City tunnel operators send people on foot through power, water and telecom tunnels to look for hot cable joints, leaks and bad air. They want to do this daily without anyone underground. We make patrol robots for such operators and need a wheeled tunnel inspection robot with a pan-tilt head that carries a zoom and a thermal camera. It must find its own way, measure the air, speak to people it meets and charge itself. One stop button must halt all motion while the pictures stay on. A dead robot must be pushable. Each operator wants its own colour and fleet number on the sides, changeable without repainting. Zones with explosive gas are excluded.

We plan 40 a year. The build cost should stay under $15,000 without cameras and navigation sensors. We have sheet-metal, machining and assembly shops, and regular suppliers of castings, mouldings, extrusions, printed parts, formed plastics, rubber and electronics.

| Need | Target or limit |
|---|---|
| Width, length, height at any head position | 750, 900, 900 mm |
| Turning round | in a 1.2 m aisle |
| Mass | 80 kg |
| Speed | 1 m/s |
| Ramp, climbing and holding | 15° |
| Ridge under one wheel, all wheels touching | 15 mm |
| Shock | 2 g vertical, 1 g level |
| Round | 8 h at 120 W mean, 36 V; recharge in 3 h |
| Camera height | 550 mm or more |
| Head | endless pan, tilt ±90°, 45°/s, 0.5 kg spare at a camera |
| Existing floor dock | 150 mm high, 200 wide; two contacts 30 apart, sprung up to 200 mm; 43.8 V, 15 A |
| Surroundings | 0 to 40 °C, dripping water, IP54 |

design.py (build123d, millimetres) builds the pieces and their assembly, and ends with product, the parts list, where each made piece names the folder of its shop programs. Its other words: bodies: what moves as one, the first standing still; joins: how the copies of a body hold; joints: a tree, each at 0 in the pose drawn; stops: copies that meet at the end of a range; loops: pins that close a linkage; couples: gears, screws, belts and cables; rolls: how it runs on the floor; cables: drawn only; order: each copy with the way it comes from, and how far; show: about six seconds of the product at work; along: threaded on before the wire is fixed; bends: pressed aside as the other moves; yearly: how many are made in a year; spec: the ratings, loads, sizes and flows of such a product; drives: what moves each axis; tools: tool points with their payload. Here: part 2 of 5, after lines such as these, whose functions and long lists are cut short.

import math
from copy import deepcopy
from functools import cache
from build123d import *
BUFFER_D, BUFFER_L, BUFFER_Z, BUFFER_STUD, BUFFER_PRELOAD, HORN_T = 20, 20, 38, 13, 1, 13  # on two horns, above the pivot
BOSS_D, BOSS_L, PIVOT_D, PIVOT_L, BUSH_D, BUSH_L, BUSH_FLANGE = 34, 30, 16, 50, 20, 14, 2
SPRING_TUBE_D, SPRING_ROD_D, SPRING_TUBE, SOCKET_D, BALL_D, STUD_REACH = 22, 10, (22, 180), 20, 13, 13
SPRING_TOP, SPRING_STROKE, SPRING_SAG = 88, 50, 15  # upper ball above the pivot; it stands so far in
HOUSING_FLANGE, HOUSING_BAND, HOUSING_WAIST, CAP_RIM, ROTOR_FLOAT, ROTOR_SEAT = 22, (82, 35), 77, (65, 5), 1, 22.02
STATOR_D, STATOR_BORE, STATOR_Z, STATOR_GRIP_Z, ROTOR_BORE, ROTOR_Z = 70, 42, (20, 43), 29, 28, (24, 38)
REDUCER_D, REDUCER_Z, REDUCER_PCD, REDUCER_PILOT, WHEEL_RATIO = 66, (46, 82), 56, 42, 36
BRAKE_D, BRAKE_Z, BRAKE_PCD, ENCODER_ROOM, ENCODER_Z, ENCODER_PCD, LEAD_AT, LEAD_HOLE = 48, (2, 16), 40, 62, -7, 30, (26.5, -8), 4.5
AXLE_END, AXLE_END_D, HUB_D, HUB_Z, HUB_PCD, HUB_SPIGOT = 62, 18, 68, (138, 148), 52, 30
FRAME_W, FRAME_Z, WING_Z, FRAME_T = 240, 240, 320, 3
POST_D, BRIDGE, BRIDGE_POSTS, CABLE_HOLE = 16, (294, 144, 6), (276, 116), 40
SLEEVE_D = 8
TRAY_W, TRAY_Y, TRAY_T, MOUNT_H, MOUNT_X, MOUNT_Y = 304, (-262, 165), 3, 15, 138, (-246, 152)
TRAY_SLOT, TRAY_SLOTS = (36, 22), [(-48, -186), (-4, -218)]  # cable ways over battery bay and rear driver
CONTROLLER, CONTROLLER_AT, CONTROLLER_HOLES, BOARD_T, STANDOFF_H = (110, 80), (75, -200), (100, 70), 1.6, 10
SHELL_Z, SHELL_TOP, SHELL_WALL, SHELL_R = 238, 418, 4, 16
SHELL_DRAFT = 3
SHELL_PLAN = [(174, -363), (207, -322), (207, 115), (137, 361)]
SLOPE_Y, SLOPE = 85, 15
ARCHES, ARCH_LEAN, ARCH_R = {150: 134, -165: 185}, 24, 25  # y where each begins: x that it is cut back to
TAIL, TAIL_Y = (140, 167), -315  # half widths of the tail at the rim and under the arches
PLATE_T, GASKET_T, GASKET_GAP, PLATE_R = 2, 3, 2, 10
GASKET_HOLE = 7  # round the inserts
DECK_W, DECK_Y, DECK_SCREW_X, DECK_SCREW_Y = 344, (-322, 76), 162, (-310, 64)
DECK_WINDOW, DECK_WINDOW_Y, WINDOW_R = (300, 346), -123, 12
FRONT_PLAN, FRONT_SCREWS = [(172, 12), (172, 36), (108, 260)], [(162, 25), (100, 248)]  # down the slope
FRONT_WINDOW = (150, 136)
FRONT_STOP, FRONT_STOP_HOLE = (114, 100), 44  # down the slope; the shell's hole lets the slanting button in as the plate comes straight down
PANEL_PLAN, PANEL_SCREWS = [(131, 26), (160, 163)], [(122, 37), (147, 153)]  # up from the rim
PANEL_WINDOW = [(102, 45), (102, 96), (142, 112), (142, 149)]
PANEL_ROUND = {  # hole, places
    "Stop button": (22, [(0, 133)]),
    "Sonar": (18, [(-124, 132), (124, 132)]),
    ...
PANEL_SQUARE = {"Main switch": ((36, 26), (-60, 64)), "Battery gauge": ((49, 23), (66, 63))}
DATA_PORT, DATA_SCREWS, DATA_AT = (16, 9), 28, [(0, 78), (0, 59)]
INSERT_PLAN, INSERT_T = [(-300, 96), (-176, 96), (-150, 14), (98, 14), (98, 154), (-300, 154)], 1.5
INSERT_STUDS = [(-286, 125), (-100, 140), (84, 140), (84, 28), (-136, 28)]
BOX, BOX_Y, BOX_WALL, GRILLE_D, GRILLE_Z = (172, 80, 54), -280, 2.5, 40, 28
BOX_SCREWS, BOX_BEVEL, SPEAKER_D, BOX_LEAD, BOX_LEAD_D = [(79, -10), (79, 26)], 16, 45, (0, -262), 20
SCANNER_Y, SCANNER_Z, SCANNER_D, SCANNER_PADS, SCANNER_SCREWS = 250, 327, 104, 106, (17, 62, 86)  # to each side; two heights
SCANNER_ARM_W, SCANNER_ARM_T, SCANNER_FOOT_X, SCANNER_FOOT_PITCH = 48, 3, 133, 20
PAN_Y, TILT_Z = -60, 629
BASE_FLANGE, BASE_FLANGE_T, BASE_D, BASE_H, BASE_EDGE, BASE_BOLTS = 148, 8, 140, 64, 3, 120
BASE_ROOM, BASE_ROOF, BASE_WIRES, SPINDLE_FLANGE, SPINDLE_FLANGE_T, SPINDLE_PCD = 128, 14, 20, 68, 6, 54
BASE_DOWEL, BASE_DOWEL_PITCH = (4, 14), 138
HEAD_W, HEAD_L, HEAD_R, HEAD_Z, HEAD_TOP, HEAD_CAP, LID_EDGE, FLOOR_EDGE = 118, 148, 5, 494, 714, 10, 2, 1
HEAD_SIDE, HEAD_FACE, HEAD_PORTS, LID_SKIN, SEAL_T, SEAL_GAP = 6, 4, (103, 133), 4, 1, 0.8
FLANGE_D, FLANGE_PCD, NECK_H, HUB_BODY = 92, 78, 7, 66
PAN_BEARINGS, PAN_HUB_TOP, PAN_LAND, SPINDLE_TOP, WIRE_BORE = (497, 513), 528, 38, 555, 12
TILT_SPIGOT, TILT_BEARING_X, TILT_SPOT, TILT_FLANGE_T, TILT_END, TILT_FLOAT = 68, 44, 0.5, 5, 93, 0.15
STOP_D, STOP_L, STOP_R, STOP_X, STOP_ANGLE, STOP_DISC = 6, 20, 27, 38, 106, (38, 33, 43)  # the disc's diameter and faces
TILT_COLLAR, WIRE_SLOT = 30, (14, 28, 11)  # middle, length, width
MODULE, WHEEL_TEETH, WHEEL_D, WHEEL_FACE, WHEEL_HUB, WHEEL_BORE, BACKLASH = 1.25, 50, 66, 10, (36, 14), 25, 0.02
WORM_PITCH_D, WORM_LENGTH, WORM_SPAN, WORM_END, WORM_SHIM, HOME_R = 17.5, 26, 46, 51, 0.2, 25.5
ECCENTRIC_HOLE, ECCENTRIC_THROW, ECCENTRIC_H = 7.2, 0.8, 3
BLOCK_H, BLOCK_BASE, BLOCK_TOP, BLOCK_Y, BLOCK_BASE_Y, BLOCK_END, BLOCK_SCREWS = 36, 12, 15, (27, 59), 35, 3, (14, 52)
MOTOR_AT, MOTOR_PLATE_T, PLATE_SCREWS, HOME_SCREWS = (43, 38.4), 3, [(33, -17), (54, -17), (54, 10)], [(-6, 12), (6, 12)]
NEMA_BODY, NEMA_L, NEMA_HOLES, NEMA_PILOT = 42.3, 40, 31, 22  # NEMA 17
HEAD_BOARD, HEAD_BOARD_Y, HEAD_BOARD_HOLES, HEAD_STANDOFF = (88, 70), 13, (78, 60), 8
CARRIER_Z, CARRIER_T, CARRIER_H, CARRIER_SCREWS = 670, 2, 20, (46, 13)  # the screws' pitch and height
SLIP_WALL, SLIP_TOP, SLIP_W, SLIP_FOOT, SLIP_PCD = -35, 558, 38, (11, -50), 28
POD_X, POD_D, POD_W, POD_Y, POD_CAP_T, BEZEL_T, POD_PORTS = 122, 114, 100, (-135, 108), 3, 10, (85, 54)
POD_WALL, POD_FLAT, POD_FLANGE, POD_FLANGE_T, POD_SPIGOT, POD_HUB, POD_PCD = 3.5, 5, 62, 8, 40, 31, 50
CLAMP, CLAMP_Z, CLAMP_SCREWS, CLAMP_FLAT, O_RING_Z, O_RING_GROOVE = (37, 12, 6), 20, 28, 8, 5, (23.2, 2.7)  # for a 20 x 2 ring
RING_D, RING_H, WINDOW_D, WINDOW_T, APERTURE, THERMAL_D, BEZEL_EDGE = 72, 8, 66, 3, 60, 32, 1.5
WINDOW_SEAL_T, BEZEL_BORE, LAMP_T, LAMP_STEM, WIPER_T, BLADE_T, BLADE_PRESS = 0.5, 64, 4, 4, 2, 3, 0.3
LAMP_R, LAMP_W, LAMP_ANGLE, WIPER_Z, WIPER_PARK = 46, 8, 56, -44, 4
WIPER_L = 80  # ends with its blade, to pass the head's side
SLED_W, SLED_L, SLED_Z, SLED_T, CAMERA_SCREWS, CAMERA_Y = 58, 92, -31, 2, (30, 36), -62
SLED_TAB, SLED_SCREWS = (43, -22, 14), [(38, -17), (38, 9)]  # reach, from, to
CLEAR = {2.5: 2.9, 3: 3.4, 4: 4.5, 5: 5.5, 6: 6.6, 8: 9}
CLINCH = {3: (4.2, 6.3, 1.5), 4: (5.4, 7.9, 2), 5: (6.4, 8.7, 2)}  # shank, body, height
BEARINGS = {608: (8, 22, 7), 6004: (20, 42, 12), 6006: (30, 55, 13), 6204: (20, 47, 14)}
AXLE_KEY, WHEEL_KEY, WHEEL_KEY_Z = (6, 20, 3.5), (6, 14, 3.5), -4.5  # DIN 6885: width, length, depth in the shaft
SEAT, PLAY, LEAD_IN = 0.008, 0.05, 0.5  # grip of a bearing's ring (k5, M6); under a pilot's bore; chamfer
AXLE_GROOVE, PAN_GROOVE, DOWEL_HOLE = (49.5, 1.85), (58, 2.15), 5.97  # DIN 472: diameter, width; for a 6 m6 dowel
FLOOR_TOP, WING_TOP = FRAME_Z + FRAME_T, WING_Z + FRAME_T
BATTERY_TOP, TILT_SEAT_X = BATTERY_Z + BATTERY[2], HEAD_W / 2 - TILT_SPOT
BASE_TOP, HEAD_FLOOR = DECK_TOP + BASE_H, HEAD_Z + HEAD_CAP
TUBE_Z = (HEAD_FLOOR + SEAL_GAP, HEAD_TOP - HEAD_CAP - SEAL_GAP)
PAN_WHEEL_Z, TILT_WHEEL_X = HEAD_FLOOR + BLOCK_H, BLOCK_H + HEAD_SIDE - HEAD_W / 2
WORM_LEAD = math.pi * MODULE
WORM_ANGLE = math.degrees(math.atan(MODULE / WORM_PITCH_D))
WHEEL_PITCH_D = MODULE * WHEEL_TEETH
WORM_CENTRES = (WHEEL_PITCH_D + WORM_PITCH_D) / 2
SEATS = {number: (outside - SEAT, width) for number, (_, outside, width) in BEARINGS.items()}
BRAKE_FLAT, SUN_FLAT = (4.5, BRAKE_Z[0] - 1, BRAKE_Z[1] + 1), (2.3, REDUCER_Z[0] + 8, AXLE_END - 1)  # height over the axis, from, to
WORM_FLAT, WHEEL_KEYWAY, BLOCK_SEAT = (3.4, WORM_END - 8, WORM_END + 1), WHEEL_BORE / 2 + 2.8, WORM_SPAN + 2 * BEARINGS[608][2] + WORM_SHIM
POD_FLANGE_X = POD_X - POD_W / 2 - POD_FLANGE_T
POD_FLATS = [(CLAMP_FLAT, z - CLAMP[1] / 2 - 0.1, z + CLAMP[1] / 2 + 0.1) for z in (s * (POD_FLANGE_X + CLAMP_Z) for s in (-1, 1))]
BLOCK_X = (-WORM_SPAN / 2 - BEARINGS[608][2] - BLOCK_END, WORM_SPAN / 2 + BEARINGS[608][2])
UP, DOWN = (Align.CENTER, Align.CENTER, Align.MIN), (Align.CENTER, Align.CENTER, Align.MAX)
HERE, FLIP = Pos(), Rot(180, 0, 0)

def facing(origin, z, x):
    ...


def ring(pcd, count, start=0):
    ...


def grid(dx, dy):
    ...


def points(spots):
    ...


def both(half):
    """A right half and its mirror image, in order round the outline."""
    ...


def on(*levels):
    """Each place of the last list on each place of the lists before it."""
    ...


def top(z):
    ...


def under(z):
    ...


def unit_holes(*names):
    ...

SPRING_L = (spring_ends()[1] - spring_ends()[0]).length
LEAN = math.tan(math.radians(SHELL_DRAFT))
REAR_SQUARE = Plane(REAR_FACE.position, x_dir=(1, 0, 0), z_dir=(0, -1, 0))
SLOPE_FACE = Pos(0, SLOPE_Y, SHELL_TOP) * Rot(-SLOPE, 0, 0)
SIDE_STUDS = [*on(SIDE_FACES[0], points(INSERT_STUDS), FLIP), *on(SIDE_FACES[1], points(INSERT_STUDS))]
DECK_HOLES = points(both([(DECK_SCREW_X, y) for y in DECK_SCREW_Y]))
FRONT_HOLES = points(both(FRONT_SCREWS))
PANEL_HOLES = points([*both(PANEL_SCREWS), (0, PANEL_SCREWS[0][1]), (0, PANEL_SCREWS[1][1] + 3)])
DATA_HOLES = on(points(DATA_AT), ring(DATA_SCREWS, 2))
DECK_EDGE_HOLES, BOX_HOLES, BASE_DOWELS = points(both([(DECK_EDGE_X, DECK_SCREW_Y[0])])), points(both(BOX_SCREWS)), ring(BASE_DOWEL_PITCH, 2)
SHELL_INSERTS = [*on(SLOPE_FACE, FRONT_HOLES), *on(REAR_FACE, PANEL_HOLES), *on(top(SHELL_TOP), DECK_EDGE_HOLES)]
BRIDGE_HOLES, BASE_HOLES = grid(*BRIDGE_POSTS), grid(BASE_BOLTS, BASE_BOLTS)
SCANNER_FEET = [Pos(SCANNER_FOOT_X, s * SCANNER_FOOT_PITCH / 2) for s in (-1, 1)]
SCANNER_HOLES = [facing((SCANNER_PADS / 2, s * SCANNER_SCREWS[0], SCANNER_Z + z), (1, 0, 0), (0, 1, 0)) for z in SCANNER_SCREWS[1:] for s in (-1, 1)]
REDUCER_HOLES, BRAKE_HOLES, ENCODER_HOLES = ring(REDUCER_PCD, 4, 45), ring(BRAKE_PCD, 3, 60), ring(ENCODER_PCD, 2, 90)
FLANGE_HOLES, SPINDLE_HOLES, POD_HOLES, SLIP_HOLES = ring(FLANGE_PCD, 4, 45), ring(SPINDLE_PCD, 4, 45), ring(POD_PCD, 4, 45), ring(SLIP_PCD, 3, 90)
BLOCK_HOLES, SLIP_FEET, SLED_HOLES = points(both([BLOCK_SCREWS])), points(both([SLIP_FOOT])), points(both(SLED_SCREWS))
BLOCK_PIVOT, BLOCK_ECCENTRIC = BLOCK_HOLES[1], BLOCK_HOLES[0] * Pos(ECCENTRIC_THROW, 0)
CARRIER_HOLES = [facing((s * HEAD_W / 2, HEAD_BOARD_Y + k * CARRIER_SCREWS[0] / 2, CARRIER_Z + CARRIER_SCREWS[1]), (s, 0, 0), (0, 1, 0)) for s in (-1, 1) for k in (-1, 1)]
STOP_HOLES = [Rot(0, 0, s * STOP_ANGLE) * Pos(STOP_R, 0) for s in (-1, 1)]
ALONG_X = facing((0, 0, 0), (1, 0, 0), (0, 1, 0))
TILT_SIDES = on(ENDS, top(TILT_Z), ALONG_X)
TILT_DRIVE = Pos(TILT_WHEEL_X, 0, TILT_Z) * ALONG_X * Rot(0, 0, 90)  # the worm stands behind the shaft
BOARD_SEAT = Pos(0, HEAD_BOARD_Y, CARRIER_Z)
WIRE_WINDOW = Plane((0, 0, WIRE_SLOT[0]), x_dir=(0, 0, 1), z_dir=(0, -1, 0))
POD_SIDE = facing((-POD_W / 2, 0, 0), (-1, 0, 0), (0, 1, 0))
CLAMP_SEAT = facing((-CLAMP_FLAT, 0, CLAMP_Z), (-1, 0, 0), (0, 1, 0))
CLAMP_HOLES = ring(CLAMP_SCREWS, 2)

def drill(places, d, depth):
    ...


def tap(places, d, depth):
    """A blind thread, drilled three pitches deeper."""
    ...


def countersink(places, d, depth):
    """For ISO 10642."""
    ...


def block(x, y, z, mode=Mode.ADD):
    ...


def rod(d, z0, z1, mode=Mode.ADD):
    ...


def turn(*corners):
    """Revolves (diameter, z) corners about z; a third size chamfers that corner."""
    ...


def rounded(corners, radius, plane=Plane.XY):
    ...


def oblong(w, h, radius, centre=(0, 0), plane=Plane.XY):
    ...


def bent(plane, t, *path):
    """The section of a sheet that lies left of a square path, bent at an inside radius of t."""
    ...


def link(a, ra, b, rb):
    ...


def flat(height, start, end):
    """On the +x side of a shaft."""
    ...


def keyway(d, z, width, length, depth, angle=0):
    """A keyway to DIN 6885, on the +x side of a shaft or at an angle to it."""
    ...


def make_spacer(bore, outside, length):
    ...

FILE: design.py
@cache
def make_board(size, holes):
    with BuildPart() as board:
        extrude(oblong(*size, 0), BOARD_T)
        drill(on(grid(*holes), top(BOARD_T)), 3.2, BOARD_T)
    return board.part


def make_controller_board():
    return make_board(CONTROLLER, CONTROLLER_HOLES)


@cache
def make_scanner_bracket():
    side, high = SCANNER_PADS / 2, SCANNER_Z + SCANNER_SCREWS[2] + 9
    with BuildPart() as bracket:
        extrude(bent(Plane.XZ, SCANNER_ARM_T, (side, high), (side, WING_TOP), (SCANNER_FOOT_X + 9, WING_TOP)), SCANNER_ARM_W / 2, both=True)
        chamfer(bracket.edges().filter_by(Axis.X).group_by(Axis.Z)[-1], 4)
        drill(on(SCANNER_FEET, under(WING_TOP)), CLEAR[5], SCANNER_ARM_T)
        drill(on(SCANNER_HOLES, FLIP), CLEAR[5], SCANNER_ARM_T)
    return bracket.part


# ---- Shell and plates
@cache
def shell_body(inset, deeper=0):
    """The shell's outside, or the room that lies inset within it."""
    with BuildPart() as body:
        with BuildSketch(Plane.XY.offset(SHELL_Z - deeper)):
            Polygon(*both(SHELL_PLAN), align=None)
            if inset:
                offset(amount=deeper * LEAN - inset, kind=Kind.INTERSECTION)
        extrude(amount=SHELL_TOP - SHELL_Z - inset + deeper, taper=SHELL_DRAFT)
        split(bisect_by=Plane(SLOPE_FACE).offset(-inset), keep=Keep.BOTTOM)
        fillet([edge for edge in body.edges() if edge.center().Z > SHELL_Z + 1], SHELL_R - inset)
    return body.part


def arch(start, plane):
    """A wheel arch in side view, open toward the nearer end."""
    out, lean = math.copysign(1, start), ARCH_LEAN / (WING_Z - SHELL_Z)
    return rounded([(start - out * lean * 40, SHELL_Z - 40), (out * 400, SHELL_Z - 40), (out * 400, WING_Z), (start + out * ARCH_LEAN, WING_Z)], ARCH_R, plane)


def tail_cut(side, plane=Plane.XZ):
    """What is cut from a rear corner, seen from behind."""
    lean = (TAIL[1] - TAIL[0]) / (WING_Z - SHELL_Z)
    return rounded([(side * (TAIL[0] - 30 * lean), SHELL_Z - 30), (side * 230, SHELL_Z - 30), (side * 230, WING_Z), (side * TAIL[1], WING_Z)], 14, plane)


def deck_window(plane=Plane.XY):
    return oblong(*DECK_WINDOW, WINDOW_R, (0, DECK_WINDOW_Y), plane)


def front_window(plane=Plane.XY):
    return oblong(*FRONT_WINDOW, WINDOW_R, (0, SCANNER_Y), plane)


def panel_window(plane=Plane.XY):
    return rounded(both(PANEL_WINDOW), WINDOW_R, plane)


@cache
def make_shell():
    with BuildPart() as shell:
        add(shell_body(0))
        add(shell_body(SHELL_WALL), mode=Mode.SUBTRACT)
        for window in (deck_window, front_window):
            extrude(window(Plane.XY.offset(WING_Z)), 120, mode=Mode.SUBTRACT)
        extrude(panel_window(REAR_SQUARE), -4 * SHELL_WALL, mode=Mode.SUBTRACT)
        for side in (-1, 1):
            for start, x in ARCHES.items():
                extrude(arch(start, Plane.YZ.offset(side * x)), side * 80, mode=Mode.SUBTRACT)
            extrude(tail_cut(side, Plane.XZ.offset(-TAIL_Y)), 50, mode=Mode.SUBTRACT)
        drill(on(DECK_HOLES, top(SHELL_TOP)), SLEEVE_D + 0.5, SHELL_WALL)
        drill(on(SHELL_INSERTS, top(1)), 5, SHELL_WALL + 2)  # for M4 inserts, which stand proud as stops for the gaskets
        drill(on(SIDE_STUDS, top(1)), CLEAR[3] + 0.4, SHELL_WALL + 2)
        drill(on(SLOPE_FACE, Pos(*FRONT_STOP), top(1)), FRONT_STOP_HOLE, SHELL_WALL + 2)
    return shell.part


def deck_outline():
    return oblong(DECK_W, DECK_Y[1] - DECK_Y[0], PLATE_R, (0, sum(DECK_Y) / 2))


@cache
def make_deck_plate():
    face = top(PLATE_T)
    with BuildPart() as deck:
        extrude(deck_outline(), PLATE_T)
        drill(on(DECK_HOLES, face), CLEAR[5], PLATE_T)
        drill(on(Pos(0, PAN_Y), BASE_HOLES, face), CLEAR[6], PLATE_T)
        drill([Pos(0, PAN_Y) * face], CABLE_HOLE, PLATE_T)
        drill([Pos(*BOX_LEAD) * face], BOX_LEAD_D, PLATE_T)
        drill(on([*DECK_EDGE_HOLES, *on(Pos(0, PAN_Y), BASE_DOWELS), *on(Pos(0, BOX_Y), BOX_HOLES), *unit_holes("Gas sensor")], face), CLEAR[4], PLATE_T)
    return deck.part


@cache
def make_deck_gasket():
    with BuildPart() as gasket:
        extrude(deck_outline(), GASKET_T)
        extrude(deck_window(), GASKET_T, mode=Mode.SUBTRACT)
        drill(on(DECK_HOLES, top(GASKET_T)), SLEEVE_D + 0.5, GASKET_T)
        drill(on(DECK_EDGE_HOLES, top(GASKET_T)), GASKET_HOLE, GASKET_T)
    return gasket.part


SCANNER_ON_SLOPE = (SCANNER_Y - SLOPE_Y) / math.cos(math.radians(SLOPE))


@cache
def make_front_plate():
    with BuildPart() as plate:
        extrude(rounded(both(FRONT_PLAN), PLATE_R), PLATE_T)
        with BuildSketch():
            with Locations((0, SCANNER_ON_SLOPE - 0.5)):
                SlotOverall(SCANNER_D + 8, SCANNER_D + 3, rotation=90)
                RectangleRounded(SCANNER_PADS + 19, SCANNER_ARM_W + 6, 3)
        extrude(amount=PLATE_T, mode=Mode.SUBTRACT)
        drill(on(FRONT_HOLES, top(PLATE_T)), CLEAR[4], PLATE_T)
        drill([Pos(*FRONT_STOP, PLATE_T)], PANEL_ROUND["Stop button"][0] + 0.3, PLATE_T)
    return plate.part


@cache
def make_front_gasket():
    """Bonded to plate and shell, so that it seals between the screws too; its opening hugs the scanner and both brackets."""
    stretch = 1 / math.cos(math.radians(SLOPE))
    with BuildPart() as gasket:
        with BuildSketch():
            add(rounded(both(FRONT_PLAN), PLATE_R))
            with Locations((0, SCANNER_ON_SLOPE)):
                SlotOverall(SCANNER_D * stretch - 1.5, SCANNER_D - 1.5, rotation=90, mode=Mode.SUBTRACT)
                Rectangle(SCANNER_PADS + 2 * SCANNER_ARM_T - 1.5, SCANNER_ARM_W, mode=Mode.SUBTRACT)
        extrude(amount=GASKET_T)
        drill(on(FRONT_HOLES, top(GASKET_T)), GASKET_HOLE, GASKET_T)
        drill([Pos(*FRONT_STOP, GASKET_T)], FRONT_STOP_HOLE, GASKET_T)
    return gasket.part


@cache
def make_rear_panel():
    face = top(PLATE_T)
    with BuildPart() as panel:
        extrude(rounded(both(PANEL_PLAN), PLATE_R), PLATE_T)
        for d, spots in PANEL_ROUND.values():
            drill(on(points(spots), face), d + 0.3, PLATE_T)
        for (w, h), spot in [*PANEL_SQUARE.values(), *[(DATA_PORT, spot) for spot in DATA_AT]]:
            extrude(oblong(w + 0.3, h + 0.3, 0, spot), PLATE_T, mode=Mode.SUBTRACT)
        drill(on(PANEL_HOLES, face), CLEAR[4], PLATE_T)
        drill(on(DATA_HOLES, face), CLEAR[3], PLATE_T)
    return panel.part


@cache
def make_panel_gasket():
    with BuildPart() as gasket:
        extrude(rounded(both(PANEL_PLAN), PLATE_R), GASKET_T)
        extrude(panel_window(), GASKET_T, mode=Mode.SUBTRACT)
        drill(on(PANEL_HOLES, top(GASKET_T)), GASKET_HOLE, GASKET_T)
    return gasket.part


@cache
def make_side_insert():
    with BuildPart() as insert:
        extrude(rounded(INSERT_PLAN, PLATE_R), INSERT_T)
        drill(on(points(INSERT_STUDS), top(INSERT_T)), 3, INSERT_T)
    return insert.part


GRILLE = facing((0, -BOX[1] / 2, GRILLE_Z), (0, -1, 0), (1, 0, 0))


@cache
def make_speaker_box():
    """The loudspeaker sounds through the back; side slots let air reach the gas sensor. The bevel keeps it 25 from the pods."""
    w, length, h = BOX
    with BuildPart() as box:
        extrude(oblong(w, length, 4), h)
        fillet(box.edges().group_by(Axis.Z)[-1], 2)
        bevel = Plane((0, length / 2, h - BOX_BEVEL), x_dir=(1, 0, 0), z_dir=(0, 1, 1))
        split(bisect_by=bevel, keep=Keep.BOTTOM)
        with BuildPart(mode=Mode.SUBTRACT):
            extrude(oblong(w - 2 * BOX_WALL, length - 2 * BOX_WALL, 2), h - BOX_WALL)
            split(bisect_by=bevel.offset(-BOX_WALL), keep=Keep.BOTTOM)
        with Locations(*BOX_HOLES):
            Box(12, 12, 12, align=UP)
        with Locations(GRILLE * top(-BOX_WALL)):
            Cylinder(SPEAKER_D / 2 + 2, 4, align=DOWN)
        drill([GRILLE * top(-BOX_WALL)], SPEAKER_D + 0.4, 4)
        drill(on(GRILLE, [HERE, *[p for k in range(1, 5) for p in ring(k * GRILLE_D / 4, 6 * k)]]), 2.4, BOX_WALL)
        for z in range(16, 45, 6):
            block((-w, w), (-14, 16), (z, z + 2.5), Mode.SUBTRACT)
        drill(on(BOX_HOLES, under(0)), 5, 9)  # for M4 inserts
    return box.part


# ---- Pan axis
@cache
def make_pan_base():
    with BuildPart() as base:
        extrude(oblong(BASE_FLANGE, BASE_FLANGE, PLATE_R), BASE_FLANGE_T)
        rod(BASE_D, 0, BASE_H)
        chamfer(base.edges().group_by(Axis.Z)[-1], BASE_EDGE)
        rod(BASE_ROOM, 0, BASE_H - BASE_ROOF, Mode.SUBTRACT)
        drill([top(BASE_H)], SPINDLE_FLANGE, SPINDLE_FLANGE_T)
        drill([top(BASE_H)], BASE_WIRES, BASE_ROOF)
        drill(on(SPINDLE_HOLES, top(BASE_H)), CLEAR[5], BASE_ROOF)
        drill(on(BASE_HOLES, top(BASE_FLANGE_T)), CLEAR[6], BASE_FLANGE_T)
        drill(on(BASE_DOWELS, under(0)), BASE_DOWEL[0] + 0.05, BASE_FLANGE_T - 1.5)
    return base.part


@cache
def make_pan_spindle():
    """Stands still on the base; the worm wheel is keyed to it under an M25 x 1.5 locknut."""
    foot, step = BASE_TOP - SPINDLE_FLANGE_T, PAN_BEARINGS[1] + BEARINGS[6006][2] - 0.5
    with BuildPart() as spindle:
        turn((WIRE_BORE, foot, LEAD_IN), (SPINDLE_FLANGE - PLAY, foot, LEAD_IN), (SPINDLE_FLANGE - PLAY, BASE_TOP, LEAD_IN), (PAN_LAND, BASE_TOP), (PAN_LAND, PAN_BEARINGS[0], 1),
             (30 + SEAT, PAN_BEARINGS[0]), (30 + SEAT, step, LEAD_IN), (WHEEL_BORE - 0.02, step), (WHEEL_BORE - 0.02, SPINDLE_TOP, 1), (WIRE_BORE, SPINDLE_TOP, LEAD_IN))
        drill(on(SPINDLE_HOLES, top(BASE_TOP)), 5, SPINDLE_FLANGE_T)
        keyway(WHEEL_BORE, PAN_WHEEL_Z + WHEEL_KEY_Z, *WHEEL_KEY)
    return spindle.part


@cache
def make_pan_hub():
    """Both 6006 in one bore, between a shoulder and a DIN 472 ring."""
    seat, width = SEATS[6006]
    neck, shoulder, groove = HEAD_Z - NECK_H, PAN_BEARINGS[1] + width, PAN_BEARINGS[0]
    with BuildPart() as hub:
        turn((seat, neck, LEAD_IN), (FLANGE_D, neck, LEAD_IN), (FLANGE_D, HEAD_Z), (HUB_BODY - PLAY, HEAD_Z), (HUB_BODY - PLAY, PAN_HUB_TOP, LEAD_IN), (49, PAN_HUB_TOP), (49, shoulder),
             (seat, shoulder), (seat, groove), (PAN_GROOVE[0], groove), (PAN_GROOVE[0], groove - PAN_GROOVE[1]), (seat, groove - PAN_GROOVE[1]))
        countersink(on(FLANGE_HOLES, under(neck)), 4, NECK_H)
    return hub.part


def make_pan_spacer():
    return make_spacer(30, 37, PAN_BEARINGS[1] - PAN_BEARINGS[0] - BEARINGS[6006][2])


def head_room():
    """The hollow of the housing, with a solid rib in each corner."""
    with BuildSketch() as room:
        Rectangle(HEAD_W - 2 * HEAD_SIDE, HEAD_L - 2 * HEAD_FACE)
        with Locations(*on(grid(HEAD_PORTS[0] + 5, HEAD_PORTS[1] + 5))):
            Rectangle(15, 15, mode=Mode.SUBTRACT)
        fillet(room.vertices(), 2)
    return room.sketch


@cache
def make_head_floor():
    face = top(HEAD_CAP)
    with BuildPart() as floor:
        extrude(oblong(HEAD_W, HEAD_L, HEAD_R), HEAD_CAP)
        chamfer(floor.edges().group_by(Axis.Z)[0], FLOOR_EDGE)
        drill([face], HUB_BODY, HEAD_CAP)
        drill(on([*FLANGE_HOLES, *SLIP_FEET], face), 4, HEAD_CAP)
        countersink([BLOCK_PIVOT * under(0)], 5, HEAD_CAP)
        drill([BLOCK_ECCENTRIC * face], ECCENTRIC_HOLE, HEAD_CAP)
        countersink(on(grid(*HEAD_PORTS), under(0)), 4, HEAD_CAP)
    return floor.part


def head_section():
    with BuildSketch() as section:
        RectangleRounded(HEAD_W, HEAD_L, HEAD_R)
        add(head_room(), mode=Mode.SUBTRACT)
    return section.sketch


@cache
def make_head_housing():
    with BuildPart() as housing:
        extrude(top(TUBE_Z[0]) * head_section(), TUBE_Z[1] - TUBE_Z[0])
        tap(on(grid(*HEAD_PORTS), [under(TUBE_Z[0]), top(TUBE_Z[1])]), 4, 12)
        drill(on(TILT_SIDES, top(HEAD_W / 2)), TILT_SPIGOT, HEAD_SIDE)
        drill(on(TILT_SIDES, top(HEAD_W / 2)), FLANGE_D + 0.5, TILT_SPOT)  # spot faces set the bearings' spacing
        drill(on(TILT_SIDES, FLANGE_HOLES, top(HEAD_W / 2)), 4, HEAD_SIDE)
        countersink([TILT_DRIVE * BLOCK_PIVOT * under(-BLOCK_H - HEAD_SIDE)], 5, HEAD_SIDE)
        drill([TILT_DRIVE * BLOCK_ECCENTRIC * top(-BLOCK_H)], ECCENTRIC_HOLE, HEAD_SIDE)
        countersink(CARRIER_HOLES, 3, HEAD_SIDE)
    return housing.part


def lid_recess():
    return oblong(HEAD_W - 20, HEAD_L - 20, 16)


@cache
def make_head_lid():
    with BuildPart() as lid:
        extrude(oblong(HEAD_W, HEAD_L, HEAD_R), HEAD_CAP)
        fillet(lid.edges().group_by(Axis.Z)[-1], LID_EDGE)
        extrude(lid_recess(), HEAD_CAP - LID_SKIN, mode=Mode.SUBTRACT)
        countersink(on(grid(*HEAD_PORTS), top(HEAD_CAP)), 4, HEAD_CAP)
    return lid.part


@cache
def make_head_gasket():
    with BuildPart() as gasket:
        extrude(oblong(HEAD_W, HEAD_L, HEAD_R), SEAL_T)
        extrude(head_room(), SEAL_T, mode=Mode.SUBTRACT)
        drill(on(grid(*HEAD_PORTS), top(SEAL_T)), CLEAR[4], SEAL_T)
    return gasket.part


@cache
def make_board_carrier():
    """Holds the head board right under the lid, with its sockets upward."""
    half, rim = HEAD_W / 2 - HEAD_SIDE, CARRIER_Z + CARRIER_H
    with BuildPart() as carrier:
        extrude(bent(Plane.XZ.offset(-HEAD_BOARD_Y), CARRIER_T, (-half, rim), (-half, CARRIER_Z), (half, CARRIER_Z), (half, rim)), HEAD_BOARD[1] / 2, both=True)
        drill(on(BOARD_SEAT, grid(*HEAD_BOARD_HOLES), FLIP), CLINCH[3][0], CARRIER_T)
        drill(on(CARRIER_HOLES, top(-HEAD_SIDE)), CLINCH[3][0], CARRIER_T)
    return carrier.part


@cache
def make_slip_ring_bracket():
    """Reaches over the pan wheel to the spindle's top."""
    with BuildPart() as bracket:
        extrude(bent(Plane.YZ, CARRIER_T, (SLIP_FOOT[1] - 7, HEAD_FLOOR), (SLIP_WALL, HEAD_FLOOR), (SLIP_WALL, SLIP_TOP), (SLIP_W / 2, SLIP_TOP)), SLIP_W / 2, both=True)
        drill(on(SLIP_FEET, under(HEAD_FLOOR)), CLEAR[4], CARRIER_T)
        drill([under(SLIP_TOP)], WIRE_BORE + 3, CARRIER_T)
        drill(on(SLIP_HOLES, under(SLIP_TOP)), CLINCH[3][0], CARRIER_T)
    return bracket.part


def make_head_board():
    return make_board(HEAD_BOARD, HEAD_BOARD_HOLES)


# ---- Worm drive of pan and tilt: the wheel's axis is z, the worm lies along x
def tooth_gap(cutter=15):
    """The involute gap between two teeth, curved round the worm and set at its lead angle."""
    pitch_r = WHEEL_PITCH_D / 2
    base, centre = pitch_r * math.cos(math.radians(20)), pitch_r + cutter
    involute = lambda r: math.tan(a := math.acos(base / r)) - a
    half = lambda r: math.pi / 2 / WHEEL_TEETH + involute(r) - involute(pitch_r)
    flanks = [[(r * math.cos(half(r)), s * r * math.sin(half(r))) for r in (pitch_r - 1.25 * MODULE, pitch_r, WHEEL_D / 2 + 0.2)] for s in (-1, 1)]
    with BuildPart() as gap:
        with BuildSketch():
            with BuildLine():
                for flank in flanks:
                    ThreePointArc(*flank)
                for k in (0, 2):
                    Line(flanks[0][k], flanks[1][k])
            make_face()
        revolve(axis=Axis((centre, 0, 0), (0, 1, 0)), revolution_arc=60)
    return gap.part.rotate(Axis((centre, 0, 0), (0, 1, 0)), -30).rotate(Axis.X, -WORM_ANGLE)


@cache
def make_worm_wheel():
    """Throated, so that the worm bears along lines: 180 MPa at 8 N m, 235 at 14. A magnet in its face marks home."""
    gap = tooth_gap()
    with BuildPart() as wheel:
        turn((WHEEL_BORE, -WHEEL_HUB[1], LEAD_IN), (WHEEL_HUB[0], -WHEEL_HUB[1]), (WHEEL_HUB[0], -WHEEL_FACE / 2), (WHEEL_D, -WHEEL_FACE / 2), (WHEEL_D, WHEEL_FACE / 2), (WHEEL_BORE, WHEEL_FACE / 2, LEAD_IN))
        Torus(WORM_CENTRES, WORM_PITCH_D / 2 - MODULE, mode=Mode.SUBTRACT)
        add([place * gap for place in ring(0, WHEEL_TEETH, 180 / WHEEL_TEETH)], mode=Mode.SUBTRACT)
        block((0, WHEEL_KEYWAY), (-WHEEL_KEY[0] / 2, WHEEL_KEY[0] / 2), (-WHEEL_HUB[1], WHEEL_FACE), Mode.SUBTRACT)
        drill([Pos(HOME_R, 0, WHEEL_FACE / 2)], 4.1, 2)
    return wheel.part


WORM_GAP = WORM_LEAD / 2 + BACKLASH - 2.5 * MODULE * math.tan(math.radians(20))  # at the root


@cache
def make_worm():
    """One right-hand start; the lead angle of 4.1 degrees locks itself."""
    root, tip, end, seat = WORM_PITCH_D / 2 - 1.25 * MODULE, WORM_PITCH_D + 2 * MODULE, WORM_LENGTH / 2, WORM_SPAN / 2
    flare = (tip / 2 + 0.5 - root) * math.tan(math.radians(20))
    with BuildPart() as groove:
        with BuildSketch(Plane.XZ):
            Polygon((root, -WORM_GAP / 2), (tip / 2 + 0.5, -WORM_GAP / 2 - flare), (tip / 2 + 0.5, WORM_GAP / 2 + flare), (root, WORM_GAP / 2), align=None)
        sweep(path=Edge.make_helix(WORM_LEAD, WORM_LEAD, root), is_frenet=True)
    with BuildPart() as worm:
        turn((0, -seat - 7), (8 + SEAT, -seat - 7, LEAD_IN), (8 + SEAT, -seat), (11, -seat), (11, -end), (tip, -end), (tip, end), (11, end), (11, seat),
             (8 + SEAT, seat), (8 + SEAT, seat + 8), (7.97, seat + 9), (7.97, WORM_END, LEAD_IN), (0, WORM_END))
        for k in range(-4, 4):
            add(top(k * WORM_LEAD) * groove.part, mode=Mode.SUBTRACT)
        flat(*WORM_FLAT)
    return worm.part


@cache
def make_worm_block():
    """Both 608 sit in one bore, shimmed to no end float; the motor plate shuts it. It turns on one screw, and an eccentric on the other sets the mesh."""
    inner, floor = WORM_SPAN / 2, BLOCK_BASE - BLOCK_H
    with BuildPart() as worm_block:
        with BuildSketch(Plane.XZ.offset(-BLOCK_Y[1])) as outline:
            Polygon((BLOCK_X[0], -BLOCK_H), (BLOCK_X[1], -BLOCK_H), (BLOCK_X[1], BLOCK_TOP), (inner, BLOCK_TOP), (inner, floor), (-inner, floor), (-inner, BLOCK_TOP), (BLOCK_X[0], BLOCK_TOP), align=None)
            fillet(outline.vertices().group_by(Axis.Y)[1], 6.5)
        extrude(amount=BLOCK_Y[1] - BLOCK_Y[0])
        block((-inner, inner), (BLOCK_Y[0], BLOCK_BASE_Y), (-BLOCK_H, 0), Mode.SUBTRACT)
        face = Pos(BLOCK_X[1], 0, 0) * ALONG_X
        drill([face * Pos(WORM_CENTRES, 0)], SEATS[608][0], BLOCK_SEAT)
        drill([face * Pos(WORM_CENTRES, 0)], 16, BLOCK_X[1] - BLOCK_X[0])
        tap(on(face, points(PLATE_SCREWS)), 3, 7)
        drill(on(BLOCK_HOLES, under(-BLOCK_H)), 5, BLOCK_BASE)
    return worm_block.part


@cache
def make_motor_plate():
    """Slots let the stepper slide to tension the belt; the finger carries the home switch."""
    y, z = MOTOR_AT
    outline = [(BLOCK_Y[0], -24), (y + 21, -24), (y + 21, z + 21), (y - 21, z + 21), (y - 21, 18), (-11, 18), (-11, 7), (BLOCK_Y[0], 7)]
    with BuildPart() as plate:
        with BuildSketch():
            add(rounded(outline, 2))
            with Locations((WORM_CENTRES, 0)):
                Circle(9, mode=Mode.SUBTRACT)
            with Locations(MOTOR_AT):
                SlotOverall(NEMA_PILOT + 2.5, NEMA_PILOT + 0.5, rotation=90, mode=Mode.SUBTRACT)
                with Locations(*grid(NEMA_HOLES, NEMA_HOLES)):
                    SlotOverall(CLEAR[3] + 1.5, CLEAR[3], rotation=90, mode=Mode.SUBTRACT)
            with Locations(*PLATE_SCREWS, *HOME_SCREWS):
                Circle(CLEAR[3] / 2, mode=Mode.SUBTRACT)
        extrude(amount=MOTOR_PLATE_T)
    return plate.part


# ---- Tilt axis and pods
@cache
def make_tilt_shaft():
    """Hollow, with a window for the camera cables and a disc for the stop finger; x is up, y to the rear."""
    wheel, seat, (disc, near, far) = TILT_WHEEL_X + WHEEL_FACE / 2, TILT_BEARING_X, STOP_DISC
    with BuildPart() as shaft:
        turn((WIRE_BORE, -TILT_END, LEAD_IN), (20, -TILT_END, 1), (20, -seat), (WHEEL_BORE - 0.02, -seat, 1), (WHEEL_BORE - 0.02, wheel), (TILT_COLLAR, wheel, 0.3), (TILT_COLLAR, near),
             (disc, near, LEAD_IN), (disc, far, LEAD_IN), (WHEEL_BORE, far), (WHEEL_BORE, seat, 0.3), (20, seat), (20, TILT_END, 1), (WIRE_BORE, TILT_END, LEAD_IN))
        keyway(WHEEL_BORE, TILT_WHEEL_X + WHEEL_KEY_Z, *WHEEL_KEY)
        with BuildSketch(WIRE_WINDOW):
            SlotOverall(*WIRE_SLOT[1:])
        extrude(amount=TILT_COLLAR, mode=Mode.SUBTRACT)
        for height, *span in POD_FLATS:
            block((-8, 8), (height, height + 3), span, Mode.SUBTRACT)
        drill([facing((0, -disc / 2, STOP_X), (0, -1, 0), (1, 0, 0))], DOWEL_HOLE, 9)
    return shaft.part


@cache
def make_tilt_bearing_housing():
    seat, width = SEATS[6004]
    inside, wall, face = TILT_BEARING_X, TILT_SEAT_X, TILT_SEAT_X + TILT_FLANGE_T
    with BuildPart() as housing:
        turn((seat, inside, LEAD_IN), (TILT_SPIGOT - PLAY, inside, 1), (TILT_SPIGOT - PLAY, wall), (FLANGE_D, wall), (FLANGE_D, face, LEAD_IN), (32, face, LEAD_IN), (32, face - 5),
             (36, face - 5), (36, inside + width + TILT_FLOAT), (seat, inside + width + TILT_FLOAT))
        countersink(on(FLANGE_HOLES, top(face)), 4, TILT_FLANGE_T)
        drill(on(STOP_HOLES, under(inside)), DOWEL_HOLE, STOP_L / 2 + 1)
    return housing.part


@cache
def make_pod_flange():
    """Slides up to its lip on the shaft's end, over an O-ring; inside the pod a slot across the hub takes the clamp."""
    bore, end, (groove, width) = 20.03, TILT_END - POD_FLANGE_X, O_RING_GROOVE
    with BuildPart() as flange:
        turn((bore, 0, LEAD_IN), (POD_FLANGE, 0, LEAD_IN), (POD_FLANGE, POD_FLANGE_T), (POD_SPIGOT - PLAY, POD_FLANGE_T), (POD_SPIGOT - PLAY, POD_HUB, LEAD_IN), (16, POD_HUB, LEAD_IN), (16, end),
             (bore, end), (bore, O_RING_Z + width / 2), (groove, O_RING_Z + width / 2), (groove, O_RING_Z - width / 2), (bore, O_RING_Z - width / 2))
        countersink(on(POD_HOLES, under(0)), 4, POD_FLANGE_T)
        with Locations(CLAMP_SEAT * top(-0.5)):
            Box(POD_FLANGE, CLAMP[1] + 0.2, POD_SPIGOT, align=UP, mode=Mode.SUBTRACT)
        tap(on(CLAMP_SEAT, CLAMP_HOLES, top(-0.5)), 4, 11)
    return flange.part


@cache
def make_pod_clamp():
    """Lies in the shaft's notch and presses on its flat, so that the pod can neither turn nor slide off."""
    with BuildPart() as clamp:
        extrude(oblong(*CLAMP[:2], 2), CLAMP[2])
        drill(on(CLAMP_HOLES, top(CLAMP[2])), CLEAR[4], CLAMP[2])
    return clamp.part

def pod_outline(hollow=False, port=0):
    """A circle with two flats; the hollow has a solid rib at each end of the flats."""
    with BuildSketch() as outline:
        Circle(POD_D / 2)
        Rectangle(POD_W, POD_D + 1, mode=Mode.INTERSECT)
        fillet(outline.vertices(), 8)
        if hollow:
            with BuildSketch(mode=Mode.SUBTRACT) as room:
                Circle(POD_D / 2 - POD_WALL)
                Rectangle(POD_W - 2 * POD_FLAT, POD_D, mode=Mode.INTERSECT)
                with Locations(*grid(*POD_PORTS)):
                    Circle(4.5, mode=Mode.SUBTRACT)
                fillet(room.vertices(), 1.5)
        if port:
            with Locations(*grid(*POD_PORTS)):
                Circle(port / 2, mode=Mode.SUBTRACT)
    return outline.sketch


@cache
def make_pod_shell():
    """Along z, with the tilt axis at z = 0; the same for left and right."""
    with BuildPart() as pod:
        extrude(top(POD_Y[0]) * pod_outline(True), POD_Y[1] - POD_Y[0])
        tap(on(grid(*POD_PORTS), [under(POD_Y[0]), top(POD_Y[1])]), 3, 10)
        drill([POD_SIDE], POD_SPIGOT, POD_FLAT)
        drill(on(POD_SIDE, POD_HOLES), 4, POD_FLAT)
    return pod.part


@cache
def make_pod_gasket():
    with BuildPart() as gasket:
        extrude(pod_outline(True, CLEAR[3]), SEAL_T)
    return gasket.part


@cache
def make_pod_cap():
    with BuildPart() as cap:
        extrude(pod_outline(), POD_CAP_T)
        countersink(on(grid(*POD_PORTS), top(POD_CAP_T)), 3, POD_CAP_T)
    return cap.part


@cache
def make_thermal_bezel():
    face = top(BEZEL_T)
    with BuildPart() as bezel:
        extrude(pod_outline(), BEZEL_T)
        chamfer(bezel.edges().group_by(Axis.Z)[-1], BEZEL_EDGE)
        drill([face], RING_D, RING_H)
        drill([face], BEZEL_BORE, BEZEL_T)
        countersink(on(grid(*POD_PORTS), face), 3, BEZEL_T)
        tap(on(SLED_HOLES, under(0)), 3, 6)
    return bezel.part


def lamp_outline(width):
    with BuildSketch() as outline:
        SlotArc(Edge.make_circle(LAMP_R, start_angle=90 - LAMP_ANGLE / 2, end_angle=90 + LAMP_ANGLE / 2), width)
    return outline.sketch


@cache
def make_camera_bezel():
    """With a pocket for the lamp above the window and an M8 x 0.75 thread for the wiper under it."""
    with BuildPart() as bezel:
        add(make_thermal_bezel())
        extrude(top(BEZEL_T - LAMP_T) * lamp_outline(LAMP_W + 0.2), LAMP_T, dir=(0, 0, 1), mode=Mode.SUBTRACT)
        drill([Pos(0, LAMP_R, BEZEL_T)], LAMP_STEM + 0.2, BEZEL_T)
        drill([Pos(0, WIPER_Z, BEZEL_T)], 8, BEZEL_T)
    return bezel.part


@cache
def make_window_ring():
    """The pane is bonded in flush, so that the wiper passes over it."""
    ledge = RING_H - WINDOW_T - WINDOW_SEAL_T
    with BuildPart() as cell:
        turn((APERTURE, 0, 0.3), (RING_D - PLAY, 0, LEAD_IN), (RING_D - PLAY, RING_H), (WINDOW_D + 2, RING_H), (WINDOW_D + 2, ledge), (APERTURE, ledge))
    return cell.part


@cache
def make_window_seal():
    with BuildPart() as seal:
        rod(WINDOW_D + 1, 0, WINDOW_SEAL_T)
        rod(APERTURE, 0, WINDOW_SEAL_T, Mode.SUBTRACT)
    return seal.part


@cache
def make_thermal_mask():
    """Takes the place of the pane and holds the small germanium window."""
    with BuildPart() as mask:
        turn((THERMAL_D - 4, 0), (WINDOW_D + 1.5, 0), (WINDOW_D + 1.5, WINDOW_T), (THERMAL_D + 1, WINDOW_T, LEAD_IN), (THERMAL_D + 1, 1), (THERMAL_D - 4, 1))
    return mask.part


CAMERA_HOLES = on(facing((0, SLED_Z, CAMERA_Y), (0, -1, 0), (1, 0, 0)), grid(*CAMERA_SCREWS))


@cache
def make_camera_sled():
    """A channel whose tapered sides hang on the back of the bezel by two tabs."""
    half, root, floor, (reach, low, high) = SLED_W / 2, -4 * SLED_T, SLED_Z - SLED_T, SLED_TAB
    with BuildPart() as sled:
        extrude(bent(Plane.XY.offset(root), SLED_T, (-half, high), (-half, floor), (half, floor), (half, high)), SLED_L + root, dir=(0, 0, -1))
        extrude(rounded([(high, 2 * root), (high, -SLED_L), (floor + 15, -SLED_L)], 0, Plane.YZ), half, both=True, mode=Mode.SUBTRACT)
        tab = extrude(bent(Plane.XZ.offset(-low), SLED_T, (reach, 0), (half - SLED_T, 0), (half - SLED_T, root)), high - low, dir=(0, 1, 0))
        mirror(tab, Plane.YZ)
        drill(SLED_HOLES, CLEAR[3], SLED_T)
        drill(on(CAMERA_HOLES, top(SLED_T)), CLEAR[3], SLED_T)
    return sled.part


@cache
def make_wiper_arm():
    with BuildPart() as arm:
        extrude(link((0, 0), 4.5, (WIPER_L - 2, 0), 2), WIPER_T)
        with BuildSketch():
            Circle(2.03)
            with Locations((2.53, 0)):
                Rectangle(2, 5, mode=Mode.SUBTRACT)
        extrude(amount=WIPER_T, mode=Mode.SUBTRACT)
    return arm.part


# ---- Bought: fasteners, bearings and seals
@cache
def make_screw(standard, d, length):
    key = {3: 2, 4: 2.5, 5: 3, 6: 4, 8: 5}[d]
    with BuildPart() as screw:
        tip = [(0, -length), (d, -length, min(0.12 * d, 0.6))]
        if standard == "ISO4762":
            head, high = {3: 5.5, 4: 7, 5: 8.5, 6: 10, 8: 13}[d], d
            turn(*tip, (d, 0), (head, 0), (head, high, 0.1 * d), (0, high))
        elif standard == "ISO7380":
            head, high = {3: 5.7, 4: 7.6, 5: 9.5, 6: 10.5}[d], 0.55 * d
            turn(*tip, (d, 0), (head, 0), (head, 0.15 * high), (0.9 * head, 0.4 * high), (0.7 * head, 0.75 * high), (0.8 * d, high), (0, high))
        elif standard == "ISO10642":
            high = 0
            turn(*tip, (d, -0.62 * d), (2.24 * d, 0), (0, 0))
        else:
            high, key = 0, d / 2
            turn(*tip, (d, 0), (0, 0))
        with BuildSketch(Plane.XY.offset(high)):
            RegularPolygon(key / 2, 6, major_radius=False)
        extrude(amount=-0.42 * d, mode=Mode.SUBTRACT)
    return screw.part


@cache
def make_hex_screw(d, length):
    with BuildPart() as screw:
        turn((0, -length), (d, -length, 0.6), (d, 0), (0, 0))
        hexagon(1.6 * d, 0, 0.7 * d)
    return screw.part


@cache
def make_thumb_screw():
    with BuildPart() as screw:
        turn((0, -16), (5, -16, 0.6), (5, 0), (20, 0, LEAD_IN), (20, 4, LEAD_IN), (0, 4))
    return screw.part


@cache
def make_eccentric():
    with BuildPart() as bush:
        hexagon(10, 0, ECCENTRIC_H)
        rod(ECCENTRIC_HOLE - PLAY, -2.5, 0)
        drill([Pos(-ECCENTRIC_THROW, 0, ECCENTRIC_H)], 5.1, ECCENTRIC_H + 2.5)
    return bush.part


def hexagon(across, z0, z1):
    with BuildSketch(Plane.XY.offset(z0)) as outline:
        RegularPolygon(across / 2, 6, major_radius=False)
    extrude(outline.sketch, z1 - z0)


@cache
def make_nut(d, across, high):
    with BuildPart() as nut:
        hexagon(across, 0, high)
        rod(d, 0, high, Mode.SUBTRACT)
    return nut.part


@cache
def make_ring(bore, outside, high):
    with BuildPart() as washer:
        rod(outside, 0, high)
        if bore:
            rod(bore, 0, high, Mode.SUBTRACT)
    return washer.part


@cache
def make_dowel(d, length):
    with BuildPart() as pin:
        turn((0, 0), (d, 0, 0.4), (d, length, 0.4), (0, length))
    return pin.part


@cache
def make_clinch_nut(d):
    shank, body, high = CLINCH[d]
    with BuildPart() as nut:
        turn((d, -0.9), (shank, -0.9), (shank, 0), (body, 0), (body, high), (d, high))
    return nut.part


@cache
def make_insert():
    with BuildPart() as insert:
        turn((4, -6), (5, -6), (5, 0), (4, 0))
    return insert.part


@cache
def make_locknut(d, outside, high):
    with BuildPart() as nut:
        turn((d, 0), (outside - 6, 0), (outside, 1.5), (outside, high), (d, high))
        with Locations(*ring(outside, 4, 45)):
            Box(4, 4, high, align=UP, mode=Mode.SUBTRACT)
    return nut.part


@cache
def make_bearing_ring(number, inner):
    bore, outside, width = BEARINGS[number]
    between = bore + 0.32 * (outside - bore)
    with BuildPart() as race:
        if inner:
            turn((bore, 0, 0.3), (between, 0), (between, width), (bore, width, 0.3))
        else:
            turn((between + 0.2, 0.3), (outside - 0.4 * (outside - bore), 0.3), (outside - 0.4 * (outside - bore), 0), (outside, 0, 0.3), (outside, width, 0.3),
                 (outside - 0.4 * (outside - bore), width), (outside - 0.4 * (outside - bore), width - 0.3), (between + 0.2, width - 0.3))
    return race.part


@cache
def make_lip_seal(shaft, outside, width):
    with BuildPart() as seal:
        turn((shaft + 2, 0), (outside, 0), (outside, width), (outside - 3, width), (outside - 3, 1.5), (shaft + 4, 1.5), (shaft + 3, width - 1), (shaft, width - 1), (shaft, width - 2))
    return seal.part


@cache
def make_circlip(groove, t):
    with BuildPart() as clip:
        turn((groove - 8, 0), (groove, 0), (groove, t), (groove - 8, t))
        block((0, groove), (-6, 6), (0, t), Mode.SUBTRACT)
    return clip.part


@cache
def make_key(width, length):
    with BuildPart() as key:
        with BuildSketch(Plane((0, 0, 0), x_dir=(0, 0, 1), z_dir=(1, 0, 0))):
            SlotOverall(length, width)
        extrude(amount=width)
    return key.part


@cache
def make_axle_key():
    """Form AB: one end is square."""
    width, length, _ = AXLE_KEY
    with BuildPart() as key:
        add(top((length - width) / 2) * make_key(width, length + width))
        split(bisect_by=Plane.XY)
    return key.part


@cache
def make_wave_washer():
    """2 high when free."""
    t, high, half = 0.2, ROTOR_FLOAT + 0.2, 11
    with BuildPart() as washer:
        with BuildSketch(Plane.XZ):
            with BuildLine():
                for lift in (0, t):
                    ThreePointArc((-half, lift), (0, high - t + lift), (half, lift))
                for s in (-1, 1):
                    Line((s * half, 0), (s * half, t))
            make_face()
        extrude(amount=half, both=True)
        add(make_ring(17.5, 21.7, 2), mode=Mode.INTERSECT)
    return washer.part


@cache
def make_o_ring():
    with BuildPart() as seal:
        Torus(11, 1)
    return seal.part


@cache
def make_buffer():
    with BuildPart() as rubber:
        turn((0, -BUFFER_STUD), (6, -BUFFER_STUD, 0.6), (6, 0), (BUFFER_D, 0), (BUFFER_D, BUFFER_L, 1.5), (0, BUFFER_L))
    return rubber.part


@cache
def make_bush():
    with BuildPart() as bush:
        turn((PIVOT_D, BUSH_FLANGE), (BUSH_D + 7, BUSH_FLANGE), (BUSH_D + 7, 0), (BUSH_D + 0.045, 0), (BUSH_D + 0.045, -BUSH_L, LEAD_IN), (PIVOT_D, -BUSH_L))
    return bush.part


@cache
def make_pivot_bolt():
    with BuildPart() as bolt:
        turn((0, -PIVOT_L - 18), (12, -PIVOT_L - 18, 1), (12, -PIVOT_L), (PIVOT_D - 0.04, -PIVOT_L, LEAD_IN), (PIVOT_D - 0.04, 0), (24, 0), (24, 11, 1), (0, 11))
        with BuildSketch(Plane.XY.offset(11)):
            RegularPolygon(4, 6, major_radius=False)
        extrude(amount=-6, mode=Mode.SUBTRACT)
    return bolt.part


@cache
def make_lead_bush():
    with BuildPart() as bush:
        turn((3, 1), (6, 1), (6, 0), (LEAD_HOLE - PLAY, 0), (LEAD_HOLE - PLAY, ENCODER_Z - BRAKE_Z[0]), (3, ENCODER_Z - BRAKE_Z[0]))
    return bush.part


@cache
def make_window_grommet():
    """Lines the cable window of the tilt shaft."""
    with BuildPart() as grommet:
        with BuildSketch(WIRE_WINDOW.offset(WIRE_BORE / 2 - 3)):
            SlotOverall(*WIRE_SLOT[1:])
            offset(amount=-1, mode=Mode.SUBTRACT)
        extrude(amount=(TILT_COLLAR - WIRE_BORE) / 2 + 3)
        rod(WIRE_BORE, -TILT_END, TILT_END, Mode.SUBTRACT)
    return grommet.part


@cache
def make_grommet(size, radius, t):
    """Snaps into a hole in a sheet whose face is z = 0."""
    with BuildPart() as grommet:
        for more, low, high in ((2.5, 0, 1.5), (0, -t, 0), (0.6, -t - 1.5, -t)):
            with BuildSketch(Plane.XY.offset(low)):
                if size[0] > size[1]:
                    RectangleRounded(size[0] + 2 * more, size[1] + 2 * more, radius + more)
                else:
                    Circle(radius + more)
            extrude(amount=high - low)
    return grommet.part


@cache
def make_tray_grommet():
    with BuildPart() as grommet:
        add(make_grommet(TRAY_SLOT, 8, TRAY_T))
        extrude(oblong(TRAY_SLOT[0] - 4, TRAY_SLOT[1] - 4, 6), 5, both=True, mode=Mode.SUBTRACT)
    return grommet.part


@cache
def make_deck_grommet():
    """Tight on the leads of loudspeaker and gas sensor."""
    with BuildPart() as grommet:
        add(make_grommet((BOX_LEAD_D, BOX_LEAD_D), BOX_LEAD_D / 2, PLATE_T))
        drill(on(ring(8, 2), top(1.5)), 3, 6)
    return grommet.part


@cache
def make_gland():
    with BuildPart() as gland:
        turn((6.4, -8), (12, -8), (12, 5.5), (16.7, 5.5), (16.7, 16), (15.9, 17), (12, 22), (6.4, 22))
        hexagon(15, 0, 3.5)
        rod(6.4, -8, 22, Mode.SUBTRACT)
    return gland.part


# ---- Bought: gas spring and wheel drive
def ball_socket(way):
    """Round a ball at the origin, open toward +x."""
    turn((0, -10 * way), (SOCKET_D, -10 * way, 3), (SOCKET_D, 14 * way, 2), (12, 14 * way), (12, SPRING_TUBE[0] * way), (0, SPRING_TUBE[0] * way))
    Sphere(BALL_D / 2 + 0.03, mode=Mode.SUBTRACT)
    drill([Pos(SOCKET_D, 0, 0) * ALONG_X], 9, SOCKET_D)


PISTON = SPRING_TUBE[1] - 12 - SPRING_SAG


@cache
def make_spring_tube():
    end = PISTON + SPRING_SAG
    with BuildPart() as tube:
        turn((0, SPRING_TUBE[0]), (SPRING_TUBE_D, SPRING_TUBE[0], 2), (SPRING_TUBE_D, SPRING_TUBE[1], 2), (SPRING_ROD_D + 0.1, SPRING_TUBE[1]), (SPRING_ROD_D + 0.1, end),
             (19, end), (19, end - 20 - SPRING_STROKE), (0, end - 20 - SPRING_STROKE))
        ball_socket(1)
    return tube.part


@cache
def make_spring_rod():
    piston = PISTON - SPRING_L
    with BuildPart() as piston_rod:
        turn((0, piston - 20), (18.9, piston - 20), (18.9, piston), (SPRING_ROD_D, piston), (SPRING_ROD_D, -SPRING_TUBE[0]), (0, -SPRING_TUBE[0]))
        ball_socket(-1)
    return piston_rod.part


@cache
def make_ball_stud():
    """Ball 13, neck 8, M8."""
    with BuildPart() as stud:
        Sphere(BALL_D / 2)
        rod(8, 0, STUD_REACH)
        hexagon(13, 10.5, STUD_REACH)
        rod(8, STUD_REACH, STUD_REACH + 9.5)
    return stud.part


@cache
def make_stator():
    a, b = STATOR_Z
    with BuildPart() as stator:
        turn((STATOR_BORE + 3, a), (STATOR_D - 4, a, 1), (STATOR_D - 4, a + 4), (STATOR_D - PLAY, a + 4), (STATOR_D - PLAY, b), (STATOR_BORE + 3, b), (STATOR_BORE + 3, ROTOR_Z[1]), (STATOR_BORE, ROTOR_Z[1]),
             (STATOR_BORE, ROTOR_Z[0]), (STATOR_BORE + 3, ROTOR_Z[0]))
    return stator.part


@cache
def make_reducer_case():
    a, b = REDUCER_Z
    with BuildPart() as case:
        turn((ROTOR_SEAT, a, LEAD_IN), (REDUCER_D, a, 1), (REDUCER_D, b), (REDUCER_PILOT - PLAY, b), (REDUCER_PILOT - PLAY, b + 2), (36, b + 2), (36, b), (30.1, b), (30.1, b - 10), (44.2, b - 10),
             (44.2, AXLE_END - 2), (18, AXLE_END - 2), (18, a + 7), (ROTOR_SEAT, a + 7))
        drill(on(REDUCER_HOLES, under(a)), 7.5, 5)
        drill(on(REDUCER_HOLES, under(a)), CLEAR[4], b - a)
    return case.part


def d_hole(d, flat, z0, z1):
    with BuildSketch(Plane.XY.offset(z0)) as hole:
        Circle(d / 2)
        with Locations((flat + d / 2, 0)):
            Rectangle(d, d, mode=Mode.SUBTRACT)
    extrude(hole.sketch, z1 - z0, mode=Mode.SUBTRACT)


@cache
def make_sun_pinion():
    with BuildPart() as sun:
        turn((0, SUN_FLAT[1]), (11, SUN_FLAT[1]), (11, AXLE_END - 2.5, LEAD_IN), (0, AXLE_END - 2.5))
        d_hole(6, SUN_FLAT[0] + 0.02, SUN_FLAT[1], AXLE_END)
    return sun.part


@cache
def make_planet_carrier():
    b = REDUCER_Z[1]
    with BuildPart() as carrier:
        turn((0, AXLE_END - 1.9), (44, AXLE_END - 1.9), (44, b - 10.1), (30, b - 10.1), (30, b), (AXLE_END_D, b, LEAD_IN), (AXLE_END_D, AXLE_END - 0.3), (0, AXLE_END - 0.3))
        block((-AXLE_END_D / 2 - 2.8, AXLE_END_D / 2 + 2.8), (-AXLE_KEY[0] / 2, AXLE_KEY[0] / 2), (AXLE_END - 0.3, b), Mode.SUBTRACT)
    return carrier.part
